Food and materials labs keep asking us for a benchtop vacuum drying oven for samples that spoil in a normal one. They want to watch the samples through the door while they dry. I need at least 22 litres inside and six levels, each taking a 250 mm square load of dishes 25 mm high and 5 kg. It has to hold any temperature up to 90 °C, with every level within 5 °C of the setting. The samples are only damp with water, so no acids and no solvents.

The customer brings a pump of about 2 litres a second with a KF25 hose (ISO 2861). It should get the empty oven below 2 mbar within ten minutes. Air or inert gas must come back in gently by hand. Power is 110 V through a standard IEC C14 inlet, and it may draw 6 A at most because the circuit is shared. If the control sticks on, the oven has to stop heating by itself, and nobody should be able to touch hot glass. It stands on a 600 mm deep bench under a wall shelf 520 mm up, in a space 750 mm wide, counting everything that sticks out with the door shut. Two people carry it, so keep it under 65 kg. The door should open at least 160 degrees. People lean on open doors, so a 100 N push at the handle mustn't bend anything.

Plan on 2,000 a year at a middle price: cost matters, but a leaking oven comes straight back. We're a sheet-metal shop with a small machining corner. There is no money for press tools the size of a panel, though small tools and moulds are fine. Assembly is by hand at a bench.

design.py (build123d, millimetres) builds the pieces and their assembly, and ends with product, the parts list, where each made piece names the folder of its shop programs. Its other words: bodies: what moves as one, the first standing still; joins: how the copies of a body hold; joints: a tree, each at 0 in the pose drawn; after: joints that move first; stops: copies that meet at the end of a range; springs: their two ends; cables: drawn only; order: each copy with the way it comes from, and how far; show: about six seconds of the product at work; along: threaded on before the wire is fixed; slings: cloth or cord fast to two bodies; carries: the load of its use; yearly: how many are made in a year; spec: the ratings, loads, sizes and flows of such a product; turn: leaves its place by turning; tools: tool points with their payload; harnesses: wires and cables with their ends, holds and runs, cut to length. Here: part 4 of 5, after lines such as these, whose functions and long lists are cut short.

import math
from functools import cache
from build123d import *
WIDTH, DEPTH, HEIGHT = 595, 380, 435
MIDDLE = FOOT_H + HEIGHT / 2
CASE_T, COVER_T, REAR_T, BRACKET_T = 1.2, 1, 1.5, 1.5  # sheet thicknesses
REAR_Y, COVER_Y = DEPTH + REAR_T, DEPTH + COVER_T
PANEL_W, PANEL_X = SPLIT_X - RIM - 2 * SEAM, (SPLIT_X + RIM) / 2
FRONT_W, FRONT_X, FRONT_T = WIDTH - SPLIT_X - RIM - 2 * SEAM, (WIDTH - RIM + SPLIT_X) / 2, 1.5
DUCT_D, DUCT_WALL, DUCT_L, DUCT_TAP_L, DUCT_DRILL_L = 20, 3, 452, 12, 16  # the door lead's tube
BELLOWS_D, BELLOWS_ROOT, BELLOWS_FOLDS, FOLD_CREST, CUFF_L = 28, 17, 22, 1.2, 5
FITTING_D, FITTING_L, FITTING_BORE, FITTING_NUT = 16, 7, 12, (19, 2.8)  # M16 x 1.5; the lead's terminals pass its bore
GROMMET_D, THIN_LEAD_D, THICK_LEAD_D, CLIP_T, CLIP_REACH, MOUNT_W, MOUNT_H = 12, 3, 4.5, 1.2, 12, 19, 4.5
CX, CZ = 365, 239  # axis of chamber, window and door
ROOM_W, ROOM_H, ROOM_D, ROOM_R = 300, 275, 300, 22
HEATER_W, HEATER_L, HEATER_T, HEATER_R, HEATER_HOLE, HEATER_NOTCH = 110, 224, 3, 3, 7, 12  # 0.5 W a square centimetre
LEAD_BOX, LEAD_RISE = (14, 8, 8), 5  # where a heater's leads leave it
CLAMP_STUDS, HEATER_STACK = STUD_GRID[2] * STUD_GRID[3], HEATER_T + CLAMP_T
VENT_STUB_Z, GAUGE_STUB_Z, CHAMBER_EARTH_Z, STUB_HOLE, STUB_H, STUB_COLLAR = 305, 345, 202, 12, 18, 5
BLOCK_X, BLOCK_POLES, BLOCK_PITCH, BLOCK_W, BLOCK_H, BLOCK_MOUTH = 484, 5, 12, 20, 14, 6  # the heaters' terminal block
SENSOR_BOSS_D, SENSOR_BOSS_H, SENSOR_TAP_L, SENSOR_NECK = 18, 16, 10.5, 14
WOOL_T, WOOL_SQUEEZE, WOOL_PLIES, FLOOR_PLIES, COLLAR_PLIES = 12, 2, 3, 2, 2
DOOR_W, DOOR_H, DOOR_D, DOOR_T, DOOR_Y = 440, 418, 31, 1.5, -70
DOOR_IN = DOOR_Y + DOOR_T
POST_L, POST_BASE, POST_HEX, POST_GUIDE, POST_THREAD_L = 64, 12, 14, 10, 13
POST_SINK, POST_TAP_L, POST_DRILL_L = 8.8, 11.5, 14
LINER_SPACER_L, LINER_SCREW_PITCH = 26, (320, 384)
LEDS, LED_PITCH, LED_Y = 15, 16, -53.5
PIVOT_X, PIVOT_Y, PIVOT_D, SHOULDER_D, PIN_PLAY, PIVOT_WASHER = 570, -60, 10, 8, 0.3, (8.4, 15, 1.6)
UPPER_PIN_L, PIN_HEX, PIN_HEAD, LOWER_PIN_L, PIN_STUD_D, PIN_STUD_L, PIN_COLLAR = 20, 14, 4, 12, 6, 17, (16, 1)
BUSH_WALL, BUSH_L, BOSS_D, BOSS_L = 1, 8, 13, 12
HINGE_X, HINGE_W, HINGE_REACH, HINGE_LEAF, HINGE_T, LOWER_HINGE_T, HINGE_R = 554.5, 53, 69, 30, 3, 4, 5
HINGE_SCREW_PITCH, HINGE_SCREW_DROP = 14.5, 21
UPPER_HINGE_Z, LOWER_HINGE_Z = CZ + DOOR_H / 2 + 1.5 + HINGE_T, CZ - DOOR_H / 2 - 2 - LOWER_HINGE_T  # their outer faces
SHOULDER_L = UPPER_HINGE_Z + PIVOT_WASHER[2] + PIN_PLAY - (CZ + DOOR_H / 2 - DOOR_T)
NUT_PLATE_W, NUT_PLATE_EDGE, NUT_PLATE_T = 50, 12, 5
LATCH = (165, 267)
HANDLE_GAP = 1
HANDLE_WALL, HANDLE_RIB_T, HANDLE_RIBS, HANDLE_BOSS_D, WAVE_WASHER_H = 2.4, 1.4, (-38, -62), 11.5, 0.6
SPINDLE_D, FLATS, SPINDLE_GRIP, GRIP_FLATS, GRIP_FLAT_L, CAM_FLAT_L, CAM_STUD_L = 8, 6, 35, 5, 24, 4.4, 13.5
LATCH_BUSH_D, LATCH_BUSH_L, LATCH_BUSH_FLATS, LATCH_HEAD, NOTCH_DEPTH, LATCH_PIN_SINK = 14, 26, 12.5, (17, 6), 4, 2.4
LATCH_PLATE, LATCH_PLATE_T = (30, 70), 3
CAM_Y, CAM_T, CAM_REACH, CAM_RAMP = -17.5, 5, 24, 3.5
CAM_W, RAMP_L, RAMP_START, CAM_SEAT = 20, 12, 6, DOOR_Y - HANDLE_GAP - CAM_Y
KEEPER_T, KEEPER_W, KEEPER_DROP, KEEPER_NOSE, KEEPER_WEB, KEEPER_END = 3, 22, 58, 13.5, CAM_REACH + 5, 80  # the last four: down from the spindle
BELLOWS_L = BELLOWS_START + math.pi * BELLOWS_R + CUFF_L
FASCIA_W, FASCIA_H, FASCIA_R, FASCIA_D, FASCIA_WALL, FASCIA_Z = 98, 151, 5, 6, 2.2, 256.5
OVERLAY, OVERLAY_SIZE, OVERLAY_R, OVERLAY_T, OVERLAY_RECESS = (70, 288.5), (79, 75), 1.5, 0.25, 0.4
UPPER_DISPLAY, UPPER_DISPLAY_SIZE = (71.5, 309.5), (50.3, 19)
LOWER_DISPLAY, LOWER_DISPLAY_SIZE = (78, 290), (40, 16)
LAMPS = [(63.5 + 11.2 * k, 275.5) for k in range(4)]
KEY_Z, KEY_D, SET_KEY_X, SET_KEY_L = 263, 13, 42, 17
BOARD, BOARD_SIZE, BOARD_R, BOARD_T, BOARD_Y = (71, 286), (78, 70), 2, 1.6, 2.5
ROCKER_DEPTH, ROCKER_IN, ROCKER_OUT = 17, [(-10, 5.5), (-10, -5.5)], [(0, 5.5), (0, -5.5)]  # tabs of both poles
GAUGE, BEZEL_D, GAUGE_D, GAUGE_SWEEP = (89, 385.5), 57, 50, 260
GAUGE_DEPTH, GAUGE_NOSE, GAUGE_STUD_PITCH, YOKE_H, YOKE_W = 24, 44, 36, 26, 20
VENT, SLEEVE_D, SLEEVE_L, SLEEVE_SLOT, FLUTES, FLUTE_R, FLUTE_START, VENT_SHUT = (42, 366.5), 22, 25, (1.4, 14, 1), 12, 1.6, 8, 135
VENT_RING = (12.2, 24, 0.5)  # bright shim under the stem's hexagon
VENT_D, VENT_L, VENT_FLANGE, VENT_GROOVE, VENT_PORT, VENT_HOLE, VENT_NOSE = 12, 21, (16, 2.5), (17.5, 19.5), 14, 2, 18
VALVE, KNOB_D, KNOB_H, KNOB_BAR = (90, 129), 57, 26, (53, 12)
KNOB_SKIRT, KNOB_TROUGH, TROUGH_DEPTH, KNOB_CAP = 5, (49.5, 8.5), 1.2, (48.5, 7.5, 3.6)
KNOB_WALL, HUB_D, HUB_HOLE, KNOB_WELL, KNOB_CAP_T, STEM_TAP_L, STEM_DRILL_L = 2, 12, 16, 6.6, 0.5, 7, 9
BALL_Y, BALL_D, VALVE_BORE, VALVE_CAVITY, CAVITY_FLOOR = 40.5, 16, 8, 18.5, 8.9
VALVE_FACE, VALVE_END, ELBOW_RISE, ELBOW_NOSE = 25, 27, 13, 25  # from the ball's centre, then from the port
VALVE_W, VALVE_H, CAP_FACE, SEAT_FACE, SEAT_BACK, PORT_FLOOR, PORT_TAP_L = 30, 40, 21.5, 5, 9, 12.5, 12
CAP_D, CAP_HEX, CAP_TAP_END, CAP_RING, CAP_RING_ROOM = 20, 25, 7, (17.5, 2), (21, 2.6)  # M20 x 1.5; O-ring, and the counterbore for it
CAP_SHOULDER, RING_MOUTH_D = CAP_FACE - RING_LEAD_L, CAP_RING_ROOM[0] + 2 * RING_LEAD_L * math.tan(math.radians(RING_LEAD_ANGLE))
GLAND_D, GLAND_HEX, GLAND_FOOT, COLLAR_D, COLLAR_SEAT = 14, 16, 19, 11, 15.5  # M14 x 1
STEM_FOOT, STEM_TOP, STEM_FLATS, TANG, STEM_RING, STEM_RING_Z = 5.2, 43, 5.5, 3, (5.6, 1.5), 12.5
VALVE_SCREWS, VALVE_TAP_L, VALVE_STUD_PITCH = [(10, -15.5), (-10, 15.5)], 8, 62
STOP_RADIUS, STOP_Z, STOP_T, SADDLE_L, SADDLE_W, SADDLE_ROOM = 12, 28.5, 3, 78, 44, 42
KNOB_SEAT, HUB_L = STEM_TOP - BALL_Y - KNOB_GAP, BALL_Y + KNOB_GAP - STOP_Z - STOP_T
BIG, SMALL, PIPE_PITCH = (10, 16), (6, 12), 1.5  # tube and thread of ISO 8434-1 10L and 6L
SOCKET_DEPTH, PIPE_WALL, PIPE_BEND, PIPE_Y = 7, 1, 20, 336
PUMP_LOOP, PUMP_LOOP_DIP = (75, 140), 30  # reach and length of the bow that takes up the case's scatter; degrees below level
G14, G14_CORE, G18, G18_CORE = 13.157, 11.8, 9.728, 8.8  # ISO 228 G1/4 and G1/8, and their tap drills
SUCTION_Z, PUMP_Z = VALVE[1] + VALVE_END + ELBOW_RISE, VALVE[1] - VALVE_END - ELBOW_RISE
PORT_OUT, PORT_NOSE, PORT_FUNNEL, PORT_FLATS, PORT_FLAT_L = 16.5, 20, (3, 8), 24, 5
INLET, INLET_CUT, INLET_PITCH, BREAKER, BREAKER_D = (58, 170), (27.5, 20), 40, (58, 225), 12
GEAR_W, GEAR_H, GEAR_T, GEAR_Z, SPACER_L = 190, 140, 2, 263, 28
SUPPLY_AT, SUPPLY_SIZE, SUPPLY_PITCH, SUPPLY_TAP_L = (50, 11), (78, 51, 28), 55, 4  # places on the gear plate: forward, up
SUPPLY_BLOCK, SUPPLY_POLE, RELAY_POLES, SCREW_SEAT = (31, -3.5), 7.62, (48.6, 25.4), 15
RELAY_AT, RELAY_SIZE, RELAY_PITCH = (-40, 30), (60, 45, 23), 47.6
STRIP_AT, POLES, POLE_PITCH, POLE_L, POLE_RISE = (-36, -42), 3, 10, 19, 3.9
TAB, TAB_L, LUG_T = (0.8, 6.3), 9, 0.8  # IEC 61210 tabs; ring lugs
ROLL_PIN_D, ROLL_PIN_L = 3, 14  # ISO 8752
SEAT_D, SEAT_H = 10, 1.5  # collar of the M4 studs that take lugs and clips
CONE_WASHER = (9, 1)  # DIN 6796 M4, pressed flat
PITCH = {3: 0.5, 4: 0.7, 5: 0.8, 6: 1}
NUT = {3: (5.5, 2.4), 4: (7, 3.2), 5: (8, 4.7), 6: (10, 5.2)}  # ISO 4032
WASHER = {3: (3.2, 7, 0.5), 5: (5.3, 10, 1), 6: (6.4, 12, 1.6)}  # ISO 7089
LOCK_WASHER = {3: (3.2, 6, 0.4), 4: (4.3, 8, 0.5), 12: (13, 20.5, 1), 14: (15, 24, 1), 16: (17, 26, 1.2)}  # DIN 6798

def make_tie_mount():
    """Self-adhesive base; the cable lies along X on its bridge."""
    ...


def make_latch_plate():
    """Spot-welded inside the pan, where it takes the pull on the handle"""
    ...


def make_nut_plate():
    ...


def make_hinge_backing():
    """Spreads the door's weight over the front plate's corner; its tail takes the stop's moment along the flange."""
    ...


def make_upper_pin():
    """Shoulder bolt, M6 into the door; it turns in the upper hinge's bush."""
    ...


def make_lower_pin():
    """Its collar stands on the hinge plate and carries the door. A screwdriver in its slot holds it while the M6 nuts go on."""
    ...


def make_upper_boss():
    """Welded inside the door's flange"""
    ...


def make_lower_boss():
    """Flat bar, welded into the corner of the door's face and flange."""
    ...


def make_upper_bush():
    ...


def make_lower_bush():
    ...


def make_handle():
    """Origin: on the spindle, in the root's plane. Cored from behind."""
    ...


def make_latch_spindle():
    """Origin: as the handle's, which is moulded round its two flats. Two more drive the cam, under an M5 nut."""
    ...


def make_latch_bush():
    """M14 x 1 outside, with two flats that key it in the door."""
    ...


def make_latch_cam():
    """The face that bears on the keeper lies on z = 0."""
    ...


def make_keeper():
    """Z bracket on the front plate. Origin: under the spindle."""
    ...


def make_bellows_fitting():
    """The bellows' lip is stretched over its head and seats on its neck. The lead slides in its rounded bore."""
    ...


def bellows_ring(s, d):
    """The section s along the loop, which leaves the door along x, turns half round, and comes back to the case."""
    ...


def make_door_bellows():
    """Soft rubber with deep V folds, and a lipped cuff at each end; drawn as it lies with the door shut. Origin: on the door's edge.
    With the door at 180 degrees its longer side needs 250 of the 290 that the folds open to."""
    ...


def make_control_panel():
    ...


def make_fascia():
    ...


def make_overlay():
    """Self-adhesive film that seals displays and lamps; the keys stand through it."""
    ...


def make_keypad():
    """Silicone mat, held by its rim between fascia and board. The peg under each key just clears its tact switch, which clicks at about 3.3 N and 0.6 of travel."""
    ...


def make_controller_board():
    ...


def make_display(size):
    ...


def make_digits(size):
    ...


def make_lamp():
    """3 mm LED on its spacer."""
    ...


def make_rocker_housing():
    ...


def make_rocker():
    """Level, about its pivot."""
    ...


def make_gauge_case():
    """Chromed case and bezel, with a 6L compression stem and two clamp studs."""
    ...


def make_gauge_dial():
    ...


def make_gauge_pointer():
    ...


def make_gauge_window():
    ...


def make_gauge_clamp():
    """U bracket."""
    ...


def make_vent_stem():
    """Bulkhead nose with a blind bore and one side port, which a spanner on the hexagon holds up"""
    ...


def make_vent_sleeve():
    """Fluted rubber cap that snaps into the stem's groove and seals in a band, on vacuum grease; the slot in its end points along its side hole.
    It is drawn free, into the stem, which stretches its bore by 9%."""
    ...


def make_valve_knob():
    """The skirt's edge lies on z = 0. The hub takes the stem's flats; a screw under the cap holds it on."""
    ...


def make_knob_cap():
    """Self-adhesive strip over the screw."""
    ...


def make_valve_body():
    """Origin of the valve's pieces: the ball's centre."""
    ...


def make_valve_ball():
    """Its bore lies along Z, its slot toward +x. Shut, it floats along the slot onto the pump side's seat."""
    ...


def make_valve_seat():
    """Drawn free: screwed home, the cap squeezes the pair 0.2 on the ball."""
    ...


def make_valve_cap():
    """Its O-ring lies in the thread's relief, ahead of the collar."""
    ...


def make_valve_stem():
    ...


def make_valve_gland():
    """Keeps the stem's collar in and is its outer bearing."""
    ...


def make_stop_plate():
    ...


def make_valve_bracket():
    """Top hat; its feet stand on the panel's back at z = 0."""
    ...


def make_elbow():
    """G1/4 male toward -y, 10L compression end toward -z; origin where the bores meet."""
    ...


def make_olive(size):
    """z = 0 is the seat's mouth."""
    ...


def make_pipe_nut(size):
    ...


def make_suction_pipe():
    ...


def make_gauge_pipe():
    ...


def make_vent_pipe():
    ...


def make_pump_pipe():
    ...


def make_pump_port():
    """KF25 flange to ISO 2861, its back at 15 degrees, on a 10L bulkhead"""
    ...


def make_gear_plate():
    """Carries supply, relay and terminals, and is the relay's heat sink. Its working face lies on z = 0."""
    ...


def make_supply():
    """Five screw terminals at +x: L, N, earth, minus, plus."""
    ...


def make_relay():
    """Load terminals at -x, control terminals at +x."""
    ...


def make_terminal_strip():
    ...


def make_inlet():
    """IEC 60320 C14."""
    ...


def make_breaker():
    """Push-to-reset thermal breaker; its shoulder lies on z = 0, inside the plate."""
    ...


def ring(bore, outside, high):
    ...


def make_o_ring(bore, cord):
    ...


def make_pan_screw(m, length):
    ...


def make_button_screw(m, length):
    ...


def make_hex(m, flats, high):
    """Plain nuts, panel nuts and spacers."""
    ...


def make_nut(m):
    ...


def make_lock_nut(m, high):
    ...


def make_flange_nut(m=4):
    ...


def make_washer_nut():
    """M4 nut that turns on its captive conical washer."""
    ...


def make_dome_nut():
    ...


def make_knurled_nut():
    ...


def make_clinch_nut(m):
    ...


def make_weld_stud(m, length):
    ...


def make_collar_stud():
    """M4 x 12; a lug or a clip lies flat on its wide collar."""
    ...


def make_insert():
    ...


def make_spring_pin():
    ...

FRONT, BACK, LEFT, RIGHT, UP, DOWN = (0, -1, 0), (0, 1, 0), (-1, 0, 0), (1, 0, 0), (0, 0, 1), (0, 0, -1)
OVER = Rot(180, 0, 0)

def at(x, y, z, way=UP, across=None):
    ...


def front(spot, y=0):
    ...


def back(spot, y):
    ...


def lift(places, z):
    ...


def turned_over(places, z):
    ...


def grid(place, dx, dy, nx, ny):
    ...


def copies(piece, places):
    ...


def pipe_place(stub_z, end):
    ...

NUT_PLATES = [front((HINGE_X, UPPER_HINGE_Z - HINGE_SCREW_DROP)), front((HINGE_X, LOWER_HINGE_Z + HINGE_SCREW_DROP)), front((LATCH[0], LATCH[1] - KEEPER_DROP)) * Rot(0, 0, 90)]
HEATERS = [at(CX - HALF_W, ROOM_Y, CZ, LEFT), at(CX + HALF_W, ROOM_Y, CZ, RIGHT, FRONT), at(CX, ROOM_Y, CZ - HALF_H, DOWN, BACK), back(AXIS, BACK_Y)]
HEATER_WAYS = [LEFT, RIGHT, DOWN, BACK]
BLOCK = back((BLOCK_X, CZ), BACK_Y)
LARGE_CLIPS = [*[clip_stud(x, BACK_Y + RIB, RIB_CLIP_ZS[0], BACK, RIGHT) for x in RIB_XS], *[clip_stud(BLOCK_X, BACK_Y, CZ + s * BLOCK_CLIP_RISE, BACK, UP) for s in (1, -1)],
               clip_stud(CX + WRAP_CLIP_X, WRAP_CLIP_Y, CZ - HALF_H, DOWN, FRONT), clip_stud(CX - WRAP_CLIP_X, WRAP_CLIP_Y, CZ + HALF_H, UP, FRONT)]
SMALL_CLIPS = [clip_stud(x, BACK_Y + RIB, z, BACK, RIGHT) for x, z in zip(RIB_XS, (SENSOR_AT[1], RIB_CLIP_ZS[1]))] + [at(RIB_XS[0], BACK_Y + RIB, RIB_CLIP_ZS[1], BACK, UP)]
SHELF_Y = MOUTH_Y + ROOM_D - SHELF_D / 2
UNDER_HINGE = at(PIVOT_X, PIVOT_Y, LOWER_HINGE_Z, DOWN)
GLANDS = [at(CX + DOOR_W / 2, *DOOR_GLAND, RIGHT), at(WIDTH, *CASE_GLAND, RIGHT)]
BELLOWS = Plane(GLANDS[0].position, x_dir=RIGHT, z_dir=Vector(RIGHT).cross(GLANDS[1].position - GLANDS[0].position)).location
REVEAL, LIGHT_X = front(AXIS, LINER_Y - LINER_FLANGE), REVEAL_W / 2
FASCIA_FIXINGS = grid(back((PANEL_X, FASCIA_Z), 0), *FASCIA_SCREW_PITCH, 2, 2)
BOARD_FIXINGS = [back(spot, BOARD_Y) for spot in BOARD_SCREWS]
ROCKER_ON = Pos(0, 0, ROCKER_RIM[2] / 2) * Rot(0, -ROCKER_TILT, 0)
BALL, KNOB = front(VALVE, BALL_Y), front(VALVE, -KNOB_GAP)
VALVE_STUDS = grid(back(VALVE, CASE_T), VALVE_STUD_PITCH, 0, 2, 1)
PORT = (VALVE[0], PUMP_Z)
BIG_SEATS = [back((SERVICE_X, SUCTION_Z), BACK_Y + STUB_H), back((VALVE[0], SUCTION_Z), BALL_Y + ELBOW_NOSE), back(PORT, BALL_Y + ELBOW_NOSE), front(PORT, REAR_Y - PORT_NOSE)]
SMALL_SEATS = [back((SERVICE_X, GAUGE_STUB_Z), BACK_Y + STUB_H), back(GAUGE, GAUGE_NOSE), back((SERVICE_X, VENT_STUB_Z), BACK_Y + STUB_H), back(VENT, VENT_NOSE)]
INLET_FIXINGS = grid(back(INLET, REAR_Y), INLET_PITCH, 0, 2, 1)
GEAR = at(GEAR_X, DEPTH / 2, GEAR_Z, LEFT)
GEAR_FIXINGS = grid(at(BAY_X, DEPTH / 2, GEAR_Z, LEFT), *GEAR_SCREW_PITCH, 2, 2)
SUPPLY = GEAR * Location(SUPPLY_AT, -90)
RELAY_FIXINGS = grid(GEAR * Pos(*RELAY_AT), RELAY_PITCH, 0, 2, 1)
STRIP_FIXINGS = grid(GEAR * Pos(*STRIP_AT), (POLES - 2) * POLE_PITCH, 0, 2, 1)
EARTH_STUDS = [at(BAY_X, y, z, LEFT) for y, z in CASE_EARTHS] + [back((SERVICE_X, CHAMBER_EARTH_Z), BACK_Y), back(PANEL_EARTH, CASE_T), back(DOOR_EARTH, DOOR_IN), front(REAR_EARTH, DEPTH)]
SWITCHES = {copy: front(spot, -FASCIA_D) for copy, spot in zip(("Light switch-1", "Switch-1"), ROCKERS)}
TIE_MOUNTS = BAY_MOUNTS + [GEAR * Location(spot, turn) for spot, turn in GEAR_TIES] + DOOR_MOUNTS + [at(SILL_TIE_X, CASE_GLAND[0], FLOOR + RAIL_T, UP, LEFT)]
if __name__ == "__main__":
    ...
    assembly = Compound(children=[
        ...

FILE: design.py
        *copies(make_hinge_backing(), lift(NUT_PLATES[:1], -FRONT_T - NUT_PLATE_T) + turned_over(NUT_PLATES[1:2], -FRONT_T)),  # Hinge backing
        NUT_PLATES[2] * Pos(0, 0, -FRONT_T - NUT_PLATE_T) * make_nut_plate(),  # Nut plate-1
        *copies(make_button_screw(5, 12), [spot for plate, t in zip(NUT_PLATES, (HINGE_T, LOWER_HINGE_T)) for spot in grid(plate * Pos(0, 0, t), HINGE_SCREW_PITCH, 0, 3, 1)]),  # Hinge screw
        at(PIVOT_X, PIVOT_Y, UPPER_HINGE_Z) * ring(*PIVOT_WASHER),  # Pivot washer-1
        at(PIVOT_X, PIVOT_Y, UPPER_HINGE_Z + PIVOT_WASHER[2] + PIN_PLAY) * make_upper_pin(),  # Upper pin-1
        at(PIVOT_X, PIVOT_Y, LOWER_HINGE_Z + LOWER_HINGE_T) * make_lower_pin(),  # Lower pin-1
        UNDER_HINGE * ring(*WASHER[6]),  # Pin washer-1
        UNDER_HINGE * Pos(0, 0, WASHER[6][2]) * make_nut(6),  # Pin nut-1
        UNDER_HINGE * Pos(0, 0, WASHER[6][2] + NUT[6][1]) * make_dome_nut(),  # Dome nut-1
        at(PIVOT_X, PIVOT_Y, CZ + DOOR_H / 2 - DOOR_T, DOWN) * make_upper_boss(),  # Upper boss-1
        at(PIVOT_X, PIVOT_Y, CZ - DOOR_H / 2 + DOOR_T) * make_lower_boss(),  # Lower boss-1
        at(PIVOT_X, PIVOT_Y, UPPER_HINGE_Z - HINGE_T, DOWN) * make_upper_bush(),  # Upper bush-1
        at(PIVOT_X, PIVOT_Y, CZ - DOOR_H / 2, DOWN) * make_lower_bush(),  # Lower bush-1
        front(LATCH, DOOR_Y - HANDLE_GAP) * make_handle(),  # Handle-1
        front(LATCH, DOOR_Y - HANDLE_GAP) * make_latch_spindle(),  # Latch spindle-1
        front(LATCH, DOOR_Y) * make_latch_bush(),  # Latch bush-1
        back(LATCH, DOOR_IN) * make_latch_plate(),  # Latch plate-1
        back(LATCH, DOOR_IN + LATCH_PLATE_T) * ring(*LOCK_WASHER[LATCH_BUSH_D]),  # Bush washer-1
        back(LATCH, DOOR_IN + LATCH_PLATE_T + LOCK_WASHER[LATCH_BUSH_D][2]) * make_hex(LATCH_BUSH_D, 21, 7),  # Bush nut-1
        front(LATCH, DOOR_Y - LATCH_HEAD[1]) * ring(8.2, 14, WAVE_WASHER_H),  # Wave washer-1
        at(LATCH[0], DOOR_Y + LATCH_BUSH_L - LATCH_PIN_SINK, LATCH[1] + ROLL_PIN_L / 2) * make_spring_pin(),  # Latch pin-1
        front(LATCH, CAM_Y) * make_latch_cam(),  # Latch cam-1
        back(LATCH, CAM_Y + CAM_T) * ring(*WASHER[5]),  # Cam washer-1
        back(LATCH, CAM_Y + CAM_T + WASHER[5][2]) * make_lock_nut(5, 6.2),  # Cam nut-1
        front(LATCH) * make_keeper(),  # Keeper-1
        *copies(make_button_screw(5, 10), lift(grid(NUT_PLATES[2], HINGE_SCREW_PITCH, 0, 3, 1), KEEPER_T)),  # Keeper screw
        *copies(make_bellows_fitting(), GLANDS),  # Bellows fitting

        BELLOWS * make_door_bellows(),  # Door bellows-1
        GLANDS[0] * Pos(0, 0, -DOOR_T) * OVER * make_hex(FITTING_D, *FITTING_NUT),  # Gland nut-1

        front((PANEL_X, MIDDLE)) * make_control_panel(),  # Control panel-1
        front((PANEL_X, FASCIA_Z)) * make_fascia(),  # Fascia-1
        *copies(make_insert(), FASCIA_FIXINGS + BOARD_FIXINGS),  # Insert
        *copies(make_pan_screw(3, 5), lift(FASCIA_FIXINGS, CASE_T)),  # Fascia screw
        front((PANEL_X, KEY_Z)) * make_keypad(),  # Keypad-1
        front(OVERLAY, OVERLAY_RECESS - FASCIA_D) * make_overlay(),  # Overlay-1
        front(BOARD, BOARD_Y + BOARD_T) * make_controller_board(),  # Controller board-1
        *copies(make_pan_screw(3, 5), lift(BOARD_FIXINGS, BOARD_T)),  # Board screw
        front(UPPER_DISPLAY, BOARD_Y) * make_display(UPPER_DISPLAY_SIZE),  # Upper display-1
        front(UPPER_DISPLAY, BOARD_Y) * make_digits(UPPER_DISPLAY_SIZE),  # Upper digits-1
        front(LOWER_DISPLAY, BOARD_Y) * make_display(LOWER_DISPLAY_SIZE),  # Lower display-1
        front(LOWER_DISPLAY, BOARD_Y) * make_digits(LOWER_DISPLAY_SIZE),  # Lower digits-1
        *copies(make_lamp(), [front(spot, BOARD_Y) for spot in LAMPS]),  # Status lamp
        SWITCHES["Switch-1"] * make_rocker_housing(),  # Switch-1
        SWITCHES["Switch-1"] * ROCKER_ON * make_rocker(),  # Rocker-1
        SWITCHES["Light switch-1"] * make_rocker_housing(),  # Light switch-1
        SWITCHES["Light switch-1"] * ROCKER_ON * make_rocker(),  # Light rocker-1
        front(GAUGE) * make_gauge_case(),  # Gauge case-1
        front(GAUGE) * make_gauge_dial(),  # Gauge dial-1
        front(GAUGE, -1.7) * Rot(0, 0, -GAUGE_SWEEP / 2) * make_gauge_pointer(),  # Gauge pointer-1
        front(GAUGE, -3) * make_gauge_window(),  # Gauge window-1
        back(GAUGE, CASE_T) * make_gauge_clamp(),  # Gauge clamp-1
        *copies(make_knurled_nut(), grid(back(GAUGE, CASE_T + YOKE_H), GAUGE_STUD_PITCH, 0, 2, 1)),  # Gauge nut
        front(VENT) * make_vent_stem(),  # Vent stem-1
        front(VENT) * ring(*VENT_RING),  # Vent ring-1
        back(VENT, CASE_T) * ring(*LOCK_WASHER[12]),  # Vent washer-1
        back(VENT, CASE_T + LOCK_WASHER[12][2]) * make_hex(SMALL[1], 17, 6),  # Vent nut-1
        front(VENT) * Rot(0, 0, -VENT_SHUT) * make_vent_sleeve(),  # Vent sleeve-1
        *copies(make_weld_stud(4, 10), VALVE_STUDS),  # Bracket stud
        back(VALVE, CASE_T) * make_valve_bracket(),  # Valve bracket-1
        *copies(make_flange_nut(), lift(VALVE_STUDS, BRACKET_T)),  # Bracket nut
        BALL * make_valve_body(),  # Valve body-1
        *copies(make_pan_screw(4, 8), [BALL * Pos(x, y, VALVE_FACE + BRACKET_T) for x, y in VALVE_SCREWS]),  # Valve screw
        BALL * Rot(0, -90, 0) * make_valve_ball(),  # Valve ball-1
        *copies(make_valve_seat(), [BALL * Rot(90, 0, 0) * Pos(0, 0, CAVITY_FLOOR - SEAT_BACK), BALL * Rot(-90, 0, 0)]),  # Valve seat
        BALL * Rot(-90, 0, 0) * make_valve_cap(),  # Valve cap-1
        BALL * make_valve_stem(),  # Valve stem-1
        BALL * Pos(0, 0, STEM_RING_Z) * make_o_ring(*STEM_RING),  # Stem ring-1
        BALL * Rot(-90, 0, 0) * Pos(0, 0, CAP_SHOULDER - CAP_RING_ROOM[1] / 2) * make_o_ring(*CAP_RING),  # Cap ring-1
        BALL * make_valve_gland(),  # Valve gland-1
        BALL * Pos(0, 0, STOP_Z) * make_stop_plate(),  # Stop plate-1
        BALL * Pos(0, STOP_RADIUS, VALVE_FACE + ROLL_PIN_L / 2) * make_spring_pin(),  # Stop pin-1
        KNOB * make_valve_knob(),  # Valve knob-1
        KNOB * Pos(0, 0, KNOB_SEAT + KNOB_WALL) * make_pan_screw(3, 8),  # Knob screw-1
        KNOB * Pos(0, 0, KNOB_H - TROUGH_DEPTH) * make_knob_cap(),  # Knob cap-1
        *copies(make_elbow(), [BALL * Rot(0, 0, turn) * Pos(0, VALVE_END + ELBOW_RISE) for turn in (0, 180)]),  # Elbow

        pipe_place(SUCTION_Z, (VALVE[0], SUCTION_Z)) * make_suction_pipe(),  # Suction pipe-1
        pipe_place(GAUGE_STUB_Z, GAUGE) * make_gauge_pipe(),  # Gauge pipe-1
        pipe_place(VENT_STUB_Z, VENT) * make_vent_pipe(),  # Vent pipe-1
        at(PORT[0], BALL_Y + ELBOW_NOSE - SOCKET_DEPTH, PORT[1]) * Rot(0, 180 - PUMP_LOOP_DIP, 0) * make_pump_pipe(),  # Pump pipe-1
        *copies(make_olive(BIG), BIG_SEATS),  # Large olive
        *copies(make_pipe_nut(BIG), BIG_SEATS),  # Large pipe nut
        *copies(make_olive(SMALL), SMALL_SEATS),  # Small olive
        *copies(make_pipe_nut(SMALL), SMALL_SEATS),  # Small pipe nut
        back(PORT, REAR_Y) * make_pump_port(),  # Pump port-1
        front(PORT, DEPTH) * ring(*LOCK_WASHER[16]),  # Port washer-1
        front(PORT, DEPTH - LOCK_WASHER[16][2]) * make_hex(BIG[1], 22, 6),  # Port nut-1

        back(INLET, REAR_Y) * make_inlet(),  # Mains inlet-1
        *copies(make_pan_screw(3, 8), lift(INLET_FIXINGS, 3)),  # Inlet screw
        *copies(make_nut(3), turned_over(INLET_FIXINGS, -REAR_T)),  # Inlet nut
        back(BREAKER, DEPTH) * make_breaker(),  # Breaker-1
        back(BREAKER, REAR_Y) * make_hex(BREAKER_D, 14, 2),  # Breaker nut-1
        *copies(make_weld_stud(4, 10), GEAR_FIXINGS),  # Gear stud
        *copies(make_hex(4, 7, SPACER_L - 1), lift(GEAR_FIXINGS, 1)),  # Gear spacer
        GEAR * make_gear_plate(),  # Gear plate-1
        *copies(make_pan_screw(4, 8), lift(GEAR_FIXINGS, SPACER_L + GEAR_T)),  # Gear screw
        SUPPLY * make_supply(),  # Power supply-1
        *copies(make_pan_screw(3, 5), turned_over(grid(SUPPLY, SUPPLY_PITCH, 0, 2, 1), -GEAR_T)),  # Supply screw
        GEAR * Pos(*RELAY_AT) * make_relay(),  # Relay-1
        *copies(make_clinch_nut(4), turned_over(RELAY_FIXINGS, -GEAR_T)),  # Relay nut
        *copies(make_pan_screw(4, 8), lift(RELAY_FIXINGS, 3)),  # Relay screw
        GEAR * Pos(*STRIP_AT) * make_terminal_strip(),  # Terminal strip-1
        *copies(make_clinch_nut(3), turned_over(STRIP_FIXINGS, -GEAR_T)),  # Strip nut
        *copies(make_pan_screw(3, 12), lift(STRIP_FIXINGS, 7.4)),  # Strip screw
        *copies(make_collar_stud(), EARTH_STUDS),  # Earth stud
        *copies(make_washer_nut(), lift(EARTH_STUDS, SEAT_H + LUG_T)),  # Earth nut
        *copies(make_tie_mount(), TIE_MOUNTS),  # Tie mount
    ])


# ---- The product
def named(piece, last, first=1):
    return [f"{piece}-{k}" for k in range(first, last + 1)]


def thread(male, d, pitch, start, end):
    """start and end: heights on the piece's z axis, or points."""
    start, end = ([0, 0, p] if isinstance(p, (int, float)) else list(p) for p in (start, end))
    return {"male": male, "d": d, "pitch": pitch, "from": start, "to": end}


def made(material, finish, *names, **more):
    return {name: {"folder": name.lower().replace(" ", "_"), "material": material, "finish": finish, **more} for name in names}


def standard(size, *names, **more):
    return {name: {"bought": size, **more} for name in names}


def unit(name, sold_as, material, finish, grams, *threads):
    return {name: {"bought": sold_as, "material": material, "finish": finish, "grams": grams, **({"threads": list(threads)} if threads else {})}}


def studs(m, length, material, *names):
    return standard(f"weld stud M{m} x {length}, ISO 13918 PT, {material}", *names, material=material, finish="steel", grams=round(0.0066 * m * m * length, 1), threads=[thread(True, m, PITCH[m], 2, length)])


def toothed(head, *names):
    return standard(f"{head} head screw M4 x 8 with captive toothed washer, DIN 6900", *names, material="steel, class 4.8", finish="zinc steel", grams=1.7, threads=[thread(True, 4, PITCH[4], 0, LOCK_WASHER[4][2] - 8)])


def joined(kind, host, *guests):
    return [[host, guest, kind] for guest in guests]


def put(way, travel, *names):
    return {"put": list(names), "from": list(way), "travel": travel}


def first(*names):
    return {"put": list(names)}


def led(name, *path):
    return {"put": [name], "path": [list(move) for move in path]}


def tucked_in(names, first_move, last_move):
    """Lower and upper copies in turn: each leaves its seat along y, steps toward the middle and goes out at the back."""
    return [led(name, (0, first_move, 0), (0, 0, -40 if k % 2 else 40), (0, last_move, 0)) for k, name in enumerate(names)]


def group(name, *steps):
    return {"group": name, "steps": list(steps)}


def pipe_group(name, size, k, ways=(FRONT, FRONT)):
    """A pipe with a nut and an olive threaded on at each end."""
    ends = [put(way, 30, f"{size} {piece}-{k + end}") for end, way in enumerate(ways) for piece in ("pipe nut", "olive")]
    return group(name.lower(), first(f"{name}-1"), *ends)


def on_heaters(piece):
    """A step for the studs or the nuts of each heater."""
    return [put(way, 20, *named(piece, CLAMP_STUDS * (k + 1), CLAMP_STUDS * k + 1)) for k, way in enumerate(HEATER_WAYS)]


def turning(name, on, spot, y, axis, **more):
    return {"name": name, "type": "hinge", "on": on, "moves": name, "at": [spot[0], y, spot[1]], "axis": list(axis), **more}


def pulled_out(name, on, z):
    return {"name": name, "type": "slide", "on": on, "moves": name, "at": [CX, SHELF_Y, z], "axis": list(FRONT), "range": [0, ROOM_D], "comes_out": True, "after": DOOR_OPEN}


def point(place, *local):
    return list((place * Pos(*local)).position)


def wire_ends(copy, by, out, *points, **more):
    """Like ends side by side: pins 1, 2, ... lie at the points."""
    middle = [sum(axis) / len(points) for axis in zip(*points)]
    return {"on": copy, "by": by, "at": middle, "out": list(out), "pins": {str(k): p for k, p in enumerate(points, 1)}, **more}


def spades(copy, place, tip, *tabs, row=UP):
    """Receptacles on tabs that end at the height tip of their piece."""
    return wire_ends(copy, "spade 6.3", place.z_axis.direction * math.copysign(1, tip), *[point(place, *tab, tip) for tab in tabs], row=list(row))


def rocker_tabs(copy, *tabs):
    return spades(copy, SWITCHES[copy], -ROCKER_DEPTH - TAB_L, *tabs)


def cutout_tab(copy, place, tabs, side):
    return spades(copy, place, tabs[1], (0, side * tabs[0] / 2), row=RIGHT)


def terminals(side, *poles):
    """Poles of the heaters' terminal strip from the rear: heat, earth, N. Side -1 is the lower mouths."""
    mouths = [point(GEAR * Pos(*STRIP_AT), (pole - (POLES + 1) / 2) * POLE_PITCH, side * POLE_L / 2, POLE_RISE) for pole in poles]
    return wire_ends("Terminal strip-1", "ferrule", (0, 0, side), *mouths)


def supply_screws(*poles):
    return wire_ends("Power supply-1", "fork M3", DOWN, *[point(SUPPLY * Pos(*SUPPLY_BLOCK), 0, (pole - 3) * SUPPLY_POLE, SCREW_SEAT) for pole in poles], row=list(LEFT))


def relay_screws(side, fork, *screws):
    """The upper (1) or lower (-1) screw of the load (-1) or the control (1) side."""
    return wire_ends("Relay-1", fork, (0, -side, 0), *[point(GEAR * Pos(*RELAY_AT), side * RELAY_POLES[0] / 2, s * RELAY_POLES[1] / 2, SCREW_SEAT) for s in screws], row=list(LEFT))


def earth_lug(k, out):
    stud = EARTH_STUDS[k - 1]
    return wire_ends(f"Earth stud-{k}", "ring M4", out, point(stud, 0, 0, SEAT_H), row=list(stud.z_axis.direction))


def heater_leads(k):
    heater = HEATERS[k - 1]
    return wire_ends(f"Heater-{k}", "lead", heater.y_axis.direction, *[point(heater, side * 1.5, HEATER_L / 2, LEAD_RISE) for side in (-1, 1)])


def block_mouths(side, *poles):
    """Poles of the terminal block from the left. Side -1 is the lower mouths."""
    mouths = [point(BLOCK, ((BLOCK_POLES + 1) / 2 - pole) * BLOCK_PITCH, side * BLOCK_W / 2, BLOCK_MOUTH) for pole in poles]
    return wire_ends("Terminal block-1", "ferrule", (0, 0, side), *mouths)


def tied(k, bundle):
    """A cable tie round a mount's bridge and a bundle of that diameter."""
    mount = TIE_MOUNTS[k - 1]
    return {"tie": f"Tie mount-{k}", "at": point(mount, 0, 0, MOUNT_H + bundle / 2), "along": list(mount.x_axis.direction)}


def clipped(size, k):
    stud, bore = (LARGE_CLIPS[k - 1], THICK_LEAD_D) if size == "Large" else (SMALL_CLIPS[k - 1], THIN_LEAD_D)
    return {"by": f"{size} clip-{k}", "at": point(stud, 0, -CLIP_REACH, SEAT_H + CLIP_T + bore / 2), "along": list(stud.x_axis.direction)}


def in_bellows(count=7):
    """Points along its middle, from the door to the case."""
    return [point(BELLOWS, *bellows_ring(k * BELLOWS_L / count, BELLOWS_ROOT).center()) for k in range(count + 1)]


def through(copy, x, spot):
    """A grommet in a wall that stands across x."""
    return {"by": copy, "at": [x, *spot], "along": list(RIGHT)}


def link(name, after, net, wire, start, end, *way, amps=None):
    """A single wire."""
    return {"name": name, "after": after, "ends": {"a": start, "b": end}, "runs": [["a", *way, "b"]], "wires": [[net, "a.1", "b.1", wire] + [amps] * bool(amps)]}


def light_end(k, side):
    return {"on": f"Light strip-{k}", "by": "solder", "at": [CX + side * (LIGHT_X - 1), LED_Y, CZ - LEDS * LED_PITCH / 2], "out": list(DOWN), "row": list(BACK), "pitch": 4}


STEEL, STAINLESS, GALVANISED, BRASS = "steel DC01", "stainless steel 304", "galvanised steel DX51D", "brass C360"
IVORY, DOOR_BLUE = "#e9e6dc paint", "#5aa2ee paint"
GAUGE_NAME = "panel vacuum gauge 50, 0 to -30 inHg, chromed front ring, 6L compression stem"
ROCKER_NAME = "lit rocker switch 31 x 25, green, cut-out 28.5 x 22, 2-pole, 16 A, 125 V"
LIGHT_ROCKER_NAME = "lit rocker switch 31 x 25, green, cut-out 28.5 x 22, 2-pole, 16 A, 12 V"
UPPER_NAME, LOWER_NAME = "four-digit LED display 0.56 inch, red", "four-digit LED display 0.4 inch, green"
DOOR_OPEN = {"handle": 90, "door": 120}
DOOR_HUNG, GEAR_IN = {"after": "Upper pin-1"}, {"after": "Gear screw-4"}
LIVE, NEUTRAL, EARTH, HOT_WIRE = "1 mm2 brown", "1 mm2 blue", "1 mm2 green-yellow", "1 mm2 PTFE white"
HEAT_AMPS, SUPPLY_AMPS = 4.5, 0.3
MAINS_AMPS = HEAT_AMPS + SUPPLY_AMPS

product = {
    "name": "Benchtop vacuum drying oven, 25 litres",
    "yearly": 2000,
    "pieces": {
        **made(STEEL, IVORY, "Shell", "Base", "Bearer", "Sill", "Head rail", "Partition", "Side cover", "Cover hook", "Rear plate", "Back cover", "Control panel", "Door liner"),
        **made(STEEL, DOOR_BLUE, "Door pan", "Latch plate"),
        **made("mild steel S235", DOOR_BLUE, "Lower boss"),
        **made("mild steel S235", DOOR_BLUE, "Upper boss", threads=[thread(False, 6, 1, 0, BOSS_L)]),
        **made(STAINLESS, "stainless steel", "Front plate", "Chamber wrap", "Chamber back", "Mouth ring", "Locator", "Upright rib", "Roof rib", "Floor rib", "Back rib", "Shelf rail", "Hold down", "Upper hinge", "Lower hinge", "Door stop", "Pane spring", "Valve ball", "Stop plate"),
        **made("stainless steel 303", "stainless steel", "Valve stem", threads=[thread(False, 3, 0.5, STEM_TOP, STEM_TOP - STEM_TAP_L)]),
        **made(STAINLESS, "stainless steel", "Suction stub", threads=[thread(True, BIG[1], PIPE_PITCH, STUB_COLLAR + 2.5, STUB_H)]),
        **made(STAINLESS, "stainless steel", "Small stub", threads=[thread(True, SMALL[1], PIPE_PITCH, STUB_COLLAR + 2.5, STUB_H)]),
        **made(STAINLESS, "stainless steel", "Sensor boss", threads=[thread(False, G18, 0.907, SENSOR_BOSS_H, SENSOR_BOSS_H - SENSOR_TAP_L)]),
        **made(STAINLESS, "stainless steel", "Pump port", threads=[thread(True, BIG[1], PIPE_PITCH, -1.5, -PORT_NOSE)]),
        **made(STAINLESS, "stainless steel", "Nut plate", "Hinge backing", threads=[thread(False, 5, 0.8, (k * HINGE_SCREW_PITCH, 0, 0), (k * HINGE_SCREW_PITCH, 0, NUT_PLATE_T)) for k in (-1, 0, 1)]),
        **made("stainless steel 303", "stainless steel", "Upper pin", threads=[thread(True, 6, 1, -SHOULDER_L - 1.5, -UPPER_PIN_L)]),
        **made("stainless steel 303", "stainless steel", "Lower pin", threads=[thread(True, 6, 1, -2, -PIN_STUD_L)]),
        **made("stainless steel 303", "stainless steel", "Pane post", threads=[thread(False, 5, 0.8, 0, POST_TAP_L), thread(True, 6, 1, POST_L - POST_THREAD_L, POST_L)]),
        **made("alloy steel 42CrMo4", "zinc steel", "Latch spindle", threads=[thread(True, 5, 0.8, CAM_SEAT - CAM_FLAT_L - 1.2, CAM_SEAT - CAM_STUD_L)]),
        **made("mild steel S235", "zinc steel", "Latch cam", "Keeper"),
        **made(GALVANISED, "zinc steel", "Chamber support", "Valve bracket", "Gauge clamp"),
        **made("aluminium 5052-H32", "aluminium", "Shelf", "Low shelf", "Tray", "Gear plate", "Heater clamp"),
        **made("aluminium 6063-T6", "aluminium", "Lead duct", threads=[thread(False, FITTING_D, PIPE_PITCH, 0, -DUCT_TAP_L)]),
        **made("silicone", "#eedfb4 rubber", "Gasket", "Edge strip"),
        **made("silicone", "#22a565 rubber", "Keypad", flexible=True),
        **made("foam", "white foam", "Glazing tape"),
        **made("felt", "#d9c98c felt", "Side insulation", "Top insulation", "Floor insulation", "Back insulation", "Collar"),  # needled glass wool without binder, for 550 C
        **made("PTFE", "white plastic", "Valve seat"),
        **made("PA6-GF30", "#e9e6dc plastic", "Pane shoe"),
        **made("phosphor bronze", "bronze", "Upper bush", "Lower bush"),
        **made("PA6-GF30", "#4a88e6 plastic", "Handle"),
        **made("ABS V0", "#2352b0 plastic", "Fascia"),
        **made("PA6-GF30", "#2368d4 plastic", "Valve knob"),
        **made("PC", "#2368d4 plastic", "Knob cap"),
        **made("PET", "clear", "Overlay"),
        **made("rubber NBR", "black rubber", "Vent sleeve"),
        **made("rubber PU", "black rubber", "Door buffer"),
        **made("FR4", "green plastic", "Controller board"),
        **made("copper", "copper", "Suction pipe", "Gauge pipe", "Vent pipe", "Pump pipe"),
        **made(BRASS, "brass", "Latch bush", threads=[thread(True, LATCH_BUSH_D, 1, -1.5, -LATCH_BUSH_L)]),
        **made(BRASS, "brass", "Vent stem", threads=[thread(True, SMALL[1], PIPE_PITCH, -1.5, -VENT_NOSE)]),
        **made(BRASS, "brass", "Valve cap", threads=[thread(True, CAP_D, PIPE_PITCH, SEAT_BACK, CAP_SHOULDER - 2.3), thread(False, G14, 1.337, VALVE_END, VALVE_END - PORT_TAP_L)]),
        **made(BRASS, "brass", "Valve gland", threads=[thread(True, GLAND_D, 1, GLAND_FOOT, VALVE_FACE - 1.2)]),
        **made(BRASS, "brass", "Valve body", threads=[thread(False, CAP_D, PIPE_PITCH, (0, CAP_FACE, 0), (0, CAP_TAP_END, 0)), thread(False, G14, 1.337, (0, -VALVE_END, 0), (0, PORT_TAP_L - VALVE_END, 0)),
                                                      thread(False, GLAND_D, 1, VALVE_FACE, GLAND_FOOT - 1.5), *[thread(False, 4, 0.7, (x, y, VALVE_FACE), (x, y, VALVE_FACE - VALVE_TAP_L)) for x, y in VALVE_SCREWS]]),

        **unit("Sealing pane", "toughened glass 344 x 320 x 12.7, corners R12, edges ground", "glass", "clear", 3490),
        **unit("Guard pane", "toughened glass 326 x 302 x 4, edges ground", "glass", "clear", 980),
        **unit("Foot", "hard rubber foot 30 x 20, 85 Shore A, with steel washer, screw hole M5, 45 kg", "rubber", "black rubber", 15),
        **unit("Sensor grommet", "rubber grommet for a 12 mm hole, 12 x 4, 1.2 mm panel", "silicone", "black rubber", 0.8),
        **unit("Heater grommet", "rubber grommet for a 12 mm hole, 12 x 4, 1.2 mm panel", "silicone", "black rubber", 0.8),
        **standard("self-adhesive cable tie mount 19 x 19, nylon", "Tie mount", material="PA6", finish="white plastic", grams=0.7),
        **unit("Large clip", "stainless steel P-clip 4.5 mm with silicone liner, 10 wide, M4", "stainless steel", "stainless steel", 2.7),
        **unit("Small clip", "stainless steel P-clip 3 mm with silicone liner, 10 wide, M4", "stainless steel", "stainless steel", 2.4),
        **unit("Heater", "mica plate heater 224 x 110 x 3 in a steel sheath, 27.5 V 125 W, insulated for mains, nickel-plated PTFE leads", "steel", "steel", 310),
        **unit("Terminal block", "steatite terminal block, 5 poles, 2.5 mm2, 450 V, 24 A, 350 C", "steatite ceramic", "white ceramic", 45),
        **unit("Door bellows", "soft cable bellows, EPDM 50 Shore A, 28 across, bore 14, 22 folds, 170 long, stretches to 290, lipped cuffs for 20 mm necks", "rubber EPDM", "black rubber", 20),
        **unit("Bellows fitting", "threaded cable bush M16 x 1.5 with a 20 mm neck for a bellows, bore 12", "PA6", "black plastic", 2, thread(True, FITTING_D, PIPE_PITCH, 0, -FITTING_L)),
        **unit("Gland nut", "hex lock nut M16x1.5, 19 across flats, 2.8 high", "brass", "nickel", 3, thread(False, FITTING_D, PIPE_PITCH, 0, FITTING_NUT[1])),
        **unit("Light strip", "LED strip 12 V 2.4 W, warm white, 240 x 10, self-adhesive", "polyimide", "#fff3c8 plastic", 5),
        **unit("Sensor", "temperature probe Pt100, 4 x 20, G1/8, three leads, 400 C", "stainless steel", "stainless steel", 22, thread(True, G18, 0.907, 0, -9)),
        **unit("Shelf probe", "temperature probe Pt100, 3 x 170, G1/8, three leads, 400 C", "stainless steel", "stainless steel", 27, thread(True, G18, 0.907, 0, -9)),
        **unit("Sensor washer", "copper sealing ring DIN 7603 A, 10 x 14 x 1", "copper", "copper", 0.7),
        **unit("Thermostat", "ceramic bimetal disc thermostat with flat bracket, manual reset, 180 C, opens when hot, 10 A 250 V", "steatite ceramic", "white ceramic", 8),
        **unit("Thermal fuse", "thermal fuse 216 C 10 A 250 V in a ceramic holder", "steatite ceramic", "white ceramic", 6),
        **unit("Upper display", UPPER_NAME, "PC", "#3a3038 plastic", 8),
        **unit("Upper digits", UPPER_NAME, "PC", "#ff3048 plastic", 0.1),
        **unit("Lower display", LOWER_NAME, "PC", "#30383a plastic", 5),
        **unit("Lower digits", LOWER_NAME, "PC", "#b4e070 plastic", 0.1),
        **unit("Status lamp", "status LED, 3 mm, green, 10 mA, on a spacer", "PC", "#c4e08a plastic", 0.2),
        **unit("Switch", ROCKER_NAME, "PA6", "black plastic", 11),
        **unit("Rocker", ROCKER_NAME, "PC", "#12a04c plastic", 3),
        **unit("Light switch", LIGHT_ROCKER_NAME, "PA6", "black plastic", 11),
        **unit("Light rocker", LIGHT_ROCKER_NAME, "PC", "#12a04c plastic", 3),
        **unit("Gauge case", GAUGE_NAME, "brass", "chrome", 105, thread(True, SMALL[1], PIPE_PITCH, -GAUGE_NOSE, 11 - GAUGE_NOSE),
               *[thread(True, 4, 0.7, (s * GAUGE_STUD_PITCH / 2, 0, -GAUGE_DEPTH), (s * GAUGE_STUD_PITCH / 2, 0, -GAUGE_DEPTH - 15)) for s in (-1, 1)]),
        **unit("Gauge dial", GAUGE_NAME, "aluminium", "white paint", 3),
        **unit("Gauge pointer", GAUGE_NAME, "aluminium", "black paint", 0.2),
        **unit("Gauge window", GAUGE_NAME, "PC", "clear", 3),
        **unit("Elbow", "compression elbow G1/4 male to 10L", "brass", "brass", 55, thread(True, G14, 1.337, (0, -ELBOW_RISE, 0), (0, -ELBOW_RISE - 10, 0)), thread(True, BIG[1], PIPE_PITCH, -ELBOW_NOSE, 11 - ELBOW_NOSE)),
        **unit("Large olive", "compression olive 10L", "brass", "brass", 2),
        **unit("Small olive", "compression olive 6L", "brass", "brass", 1.2),
        **unit("Large pipe nut", "compression nut 10L, M16 x 1.5", "brass", "brass", 17, thread(False, BIG[1], PIPE_PITCH, -8, 3)),
        **unit("Small pipe nut", "compression nut 6L, M12 x 1.5", "brass", "brass", 9, thread(False, SMALL[1], PIPE_PITCH, -8, 3)),
        **unit("Port nut", "bulkhead lock nut M16 x 1.5, hexagon 22, 6 thick", "brass", "nickel", 11, thread(False, BIG[1], PIPE_PITCH, 0, 6)),
        **unit("Vent nut", "bulkhead lock nut M12 x 1.5, hexagon 17, 6 thick", "brass", "nickel", 7, thread(False, SMALL[1], PIPE_PITCH, 0, 6)),
        **standard("ISO4035 M14x1", "Bush nut"),
        **unit("Bush washer", "serrated lock washer DIN 6798 J 15, 24 x 1", "spring steel", "zinc steel", 1.9),
        **unit("Vent washer", "serrated lock washer DIN 6798 J 13, 20.5 x 1", "spring steel", "zinc steel", 1.4),
        **unit("Vent ring", "shim washer 12 x 24 x 0.5, A2", STAINLESS, "stainless steel", 1.3),
        **unit("Pivot washer", "small washer ISO 7092, 8.4 x 15 x 1.6, A2", STAINLESS, "stainless steel", 1.5),
        **unit("Bond washer", "serrated lock washer DIN 6798 J 3.2, 6 x 0.4", "spring steel", "zinc steel", 0.05),
        **unit("Port washer", "serrated lock washer DIN 6798 J 17, 26 x 1.2", "spring steel", "zinc steel", 2.7),
        **unit("Breaker nut", "thin panel nut M12x1, hexagon 14, 2 thick, brass", "brass", "nickel", 1, thread(False, 12, 1, 0, 2)),
        **unit("Mains inlet", "IEC 60320 C14 mains inlet with flange, 10 A 250 V, 6.3 mm tabs", "PA6", "black plastic", 11),
        **unit("Breaker", "thermal circuit breaker 8 A 250 V, push to reset", "bakelite", "black plastic", 20, thread(True, 12, 1, 0, 9)),
        **unit("Power supply", "enclosed power supply 12 V 25 W, 2.1 A, 78 x 51 x 28", "aluminium", "aluminium", 170, *[thread(False, 3, 0.5, (s * SUPPLY_PITCH / 2, 0, 0), (s * SUPPLY_PITCH / 2, 0, SUPPLY_TAP_L)) for s in (-1, 1)]),
        **unit("Relay", "solid state relay 25 A, 24 to 380 V AC, control 3 to 32 V DC", "PBT-GF30", "white plastic", 103),
        **unit("Terminal strip", "terminal strip, 3 poles, 4 mm2, 450 V, 32 A", "PA6", "white plastic", 12),
        **standard("hexagon spacer M4 x 25, tapped through", "Liner spacer", material="brass", finish="nickel", grams=6.5, threads=[thread(False, 4, 0.7, 0, LINER_SPACER_L - 1)]),
        **standard("hexagon spacer M4 x 27, tapped through", "Gear spacer", material="brass", finish="nickel", grams=7, threads=[thread(False, 4, 0.7, 0, SPACER_L - 1)]),
        **studs(4, 12, STAINLESS, "Heater stud"),
        **standard("weld stud M4 x 12 with a contact collar 10 x 1.5, stainless steel 304", "Earth stud", "Clip stud", material=STAINLESS, finish="steel", grams=2, threads=[thread(True, 4, PITCH[4], 2, 12)]),  # capped while the case is coated
        **studs(3, 20, STAINLESS, "Block stud"),
        **standard("STUD M3x8", "Cutout stud"),
        **studs(4, 10, "mild steel S235", "Liner stud", "Bracket stud", "Gear stud"),
        **studs(5, 10, "mild steel S235", "Post stud"),
        **standard("ISO7045 M3x5", "Fascia screw", "Board screw", "Supply screw"),
        **standard("ISO7045 M3x8", "Inlet screw", "Knob screw"),
        **standard("ISO7045 M3x12", "Bond screw", "Strip screw"),
        **standard("ISO7045 M4x8", "Liner screw", "Valve screw", "Gear screw", "Relay screw"),
        **standard("ISO7045 M5x10", "Foot screw"),
        **toothed("pan", "Side screw", "Rear screw"),
        **toothed("hexagon", "Front screw"),
        **standard("ISO7380 M5x10", "Keeper screw", finish="stainless steel"),

        **standard("ISO7380 M5x12", "Hinge screw", finish="stainless steel"),
        **standard("ISO7380 M6x10", "Support screw"),
        **standard("ISO7380 M6x12", "Rib screw"),
        **standard("ISO4032 M3", "Bond nut", "Cutout nut", "Block nut", "Inlet nut"),
        **standard("ISO4032 M6", "Pin nut"),
        **standard("ISO7040 M5", "Cam nut"),
        **unit("Pane nut", "flanged lock nut M6 with nylon insert, DIN 6926, A2", STAINLESS, "stainless steel", 3.9, thread(False, 6, 1, 0, 9.1)),
        **standard("DIN1587 M6", "Dome nut"),
        **standard("DIN466 M4", "Gauge nut"),
        **standard("ISO7089 M3", "Cutout washer", "Block washer"),
        **standard("serrated flange nut M4, class 8, zinc plated", "Bracket nut", "Clip nut", material="steel, class 8", finish="zinc steel", grams=1.46, threads=[thread(False, 4, 0.7, 0, 4.6)]),
        **standard("hexagon nut M4 with captive conical spring washer, class 8, zinc plated", "Heater nut", "Earth nut", material="steel, class 8", finish="zinc steel", grams=1.2, threads=[thread(False, 4, 0.7, CONE_WASHER[1], CONE_WASHER[1] + NUT[4][1])]),
        **unit("Rib nut", "serrated flange nut M6, class 8, zinc plated, DIN 6923", "steel, class 8", "zinc steel", 3.8, thread(False, 6, 1, 0, 6)),
        **standard("ISO7089 M5", "Cam washer"),
        **standard("ISO7089 M6", "Pin washer"),
        **standard("wave spring washer 8 x 14 x 0.15, for 8 mm shaft, 25 N", "Wave washer", material="spring steel", finish="bright steel", grams=0.12, flexible=True),
        **standard("CLINCH M3", "Strip nut"),
        **standard("CLINCH M4", "Rear nut", "Front nut", "Side nut", "Relay nut"),  # the six in the front plate are the hardened kind for stainless sheet
        **standard("CLINCH M5", "Foot nut"),
        **standard("CLINCH M6", "Support nut"),
        **standard("INSERT M3x4", "Insert"),
        **standard("slotted spring pin ISO 8752 3 x 14, heavy duty, 6.32 kN", "Latch pin", "Stop pin", material="spring steel", finish="blackened steel", grams=0.5),
        **standard("ORING 5.6x1.5", "Stem ring", material="rubber FKM"),
        **standard("ORING 17.5x2", "Cap ring", material="rubber FKM"),
    },
    "bodies": {
        "case": ["Shell-1"],
        "door": ["Door pan-1", "Door liner-1", "Glazing tape-1", "Guard pane-1", "Latch plate-1", "Latch bush-1", "Bush washer-1", "Bush nut-1", "Wave washer-1", "Bellows fitting-1", "Gland nut-1", "Earth stud-8", "Earth nut-8",
                 *[copy for piece in ("Liner stud", "Liner spacer", "Liner screw", "Post stud", "Pane post", "Pane spring", "Pane nut", "Edge strip") for copy in named(piece, 4)],
                 *named("Light strip", 2), *named("Tie mount", 19, 16), "Upper boss-1", "Upper pin-1", "Lower boss-1", "Lower bush-1"],
        "pane": ["Sealing pane-1", *named("Pane shoe", 4)],
        "handle": ["Handle-1", "Latch spindle-1", "Latch pin-1", "Latch cam-1", "Cam washer-1", "Cam nut-1"],
        "vacuum valve": ["Valve knob-1", "Knob screw-1", "Knob cap-1", "Valve stem-1", "Valve ball-1", "Stem ring-1", "Stop plate-1"],
        "vent": ["Vent sleeve-1"],
        "pointer": ["Gauge pointer-1"],
        "light switch": ["Light rocker-1"],
        "power switch": ["Rocker-1"],
        **{f"tray {k}": [f"Tray-{k}"] for k in (1, 2, 3)},
        **{f"shelf {k}": [f"Shelf-{k}"] for k in (1, 2, 3)},
        "low shelf 1": ["Low shelf-1"],
    },
    "joins": [
        # Case: spot welds, and studs by capacitor discharge
        *joined("weld", "Base-1", "Shell-1", "Sill-1", "Partition-1", "Bearer-1"),
        *joined("weld", "Shell-1", "Head rail-1", "Partition-1"),
        *joined("weld", "Partition-1", *named("Earth stud", 5), *named("Gear stud", 4)),
        *joined("weld", "Side cover-1", *named("Cover hook", 2)),
        *joined("weld", "Front plate-1", "Nut plate-1", *named("Hinge backing", 2)),  # TIG tacks along their edges
        *joined("press", "Shell-1", *named("Rear nut", 7), *named("Side nut", 2)),
        *joined("press", "Partition-1", *named("Rear nut", 13, 8)),
        *joined("press", "Base-1", "Rear nut-14", *named("Foot nut", 4)),
        *joined("press", "Front plate-1", *named("Front nut", 6)),
        # The wool is only packed in; silicate adhesive keeps the collar on the bare front plate until the chamber is there
        *joined("glue", "Collar-1", "Front plate-1", "Collar-2"),
        *joined("rests", "Top insulation-1", *named("Roof rib", 2)), *[[f"Top insulation-{k + 1}", f"Top insulation-{k}", "rests"] for k in range(1, WOOL_PLIES)],
        *joined("rests", "Floor insulation-1", "Sill-1", "Bearer-1"), *joined("rests", "Floor insulation-2", "Floor insulation-1"),
        # Chamber: TIG, tight seams inside, stitches outside
        *joined("weld", "Chamber wrap-1", "Chamber back-1", *named("Mouth ring", 2), *named("Locator", 4), *named("Upright rib", 4), *named("Roof rib", 2), *named("Floor rib", 2), *named("Shelf rail", 8), *named("Hold down", 8),
                *named("Heater stud", 3 * CLAMP_STUDS), *named("Clip stud", 6, 5)),
        *joined("weld", "Mouth ring-1", "Mouth ring-2"),
        *joined("weld", "Back rib-1", "Clip stud-1", "Clip stud-7", "Clip stud-9"), *joined("weld", "Back rib-2", "Clip stud-2", "Clip stud-8"),
        *[[f"Upright rib-{k + side}", f"{rib}-{k}", "weld"] for rib in ("Roof rib", "Floor rib") for k in (1, 2) for side in (0, 2)],
        *joined("weld", "Chamber back-1", "Suction stub-1", *named("Sensor boss", 2), "Earth stud-6", *named("Small stub", 2), *named("Back rib", 2),
                *named("Heater stud", 4 * CLAMP_STUDS, 3 * CLAMP_STUDS + 1), *named("Block stud", 2), *named("Clip stud", 4, 3)),
        *joined("press", "Heater clamp-4", *named("Cutout stud", 4)),
        *joined("press", "Chamber support-1", *named("Support nut", 2)),
        *joined("press", "Chamber support-2", *named("Support nut", 4, 3)),
        *joined("clamp", "Chamber wrap-1", "Gasket-1"),  # its groove grips the rim
        # Door
        *joined("weld", "Door pan-1", "Latch plate-1", "Earth stud-8", "Upper boss-1", "Lower boss-1", *named("Liner stud", 4), *named("Post stud", 4)),
        *joined("weld", "Lower hinge-1", "Door stop-1"), *joined("glue", "Door stop-1", "Door buffer-1"),
        *joined("press", "Upper hinge-1", "Upper bush-1"),
        *joined("press", "Lower boss-1", "Lower bush-1"),
        *joined("glue", "Upper boss-1", "Upper pin-1"),  # thread locker, medium strength
        *joined("clamp", "Door liner-1", *named("Edge strip", 4)),
        *joined("glue", "Glazing tape-1", "Door pan-1", "Guard pane-1"),
        *joined("glue", "Door liner-1", *named("Light strip", 2)),
        *joined("glue", "Door pan-1", *named("Tie mount", 19, 16)),
        *joined("glue", "Sealing pane-1", *named("Pane shoe", 4)),  # silicone, cured in a jig that has the posts' pitch
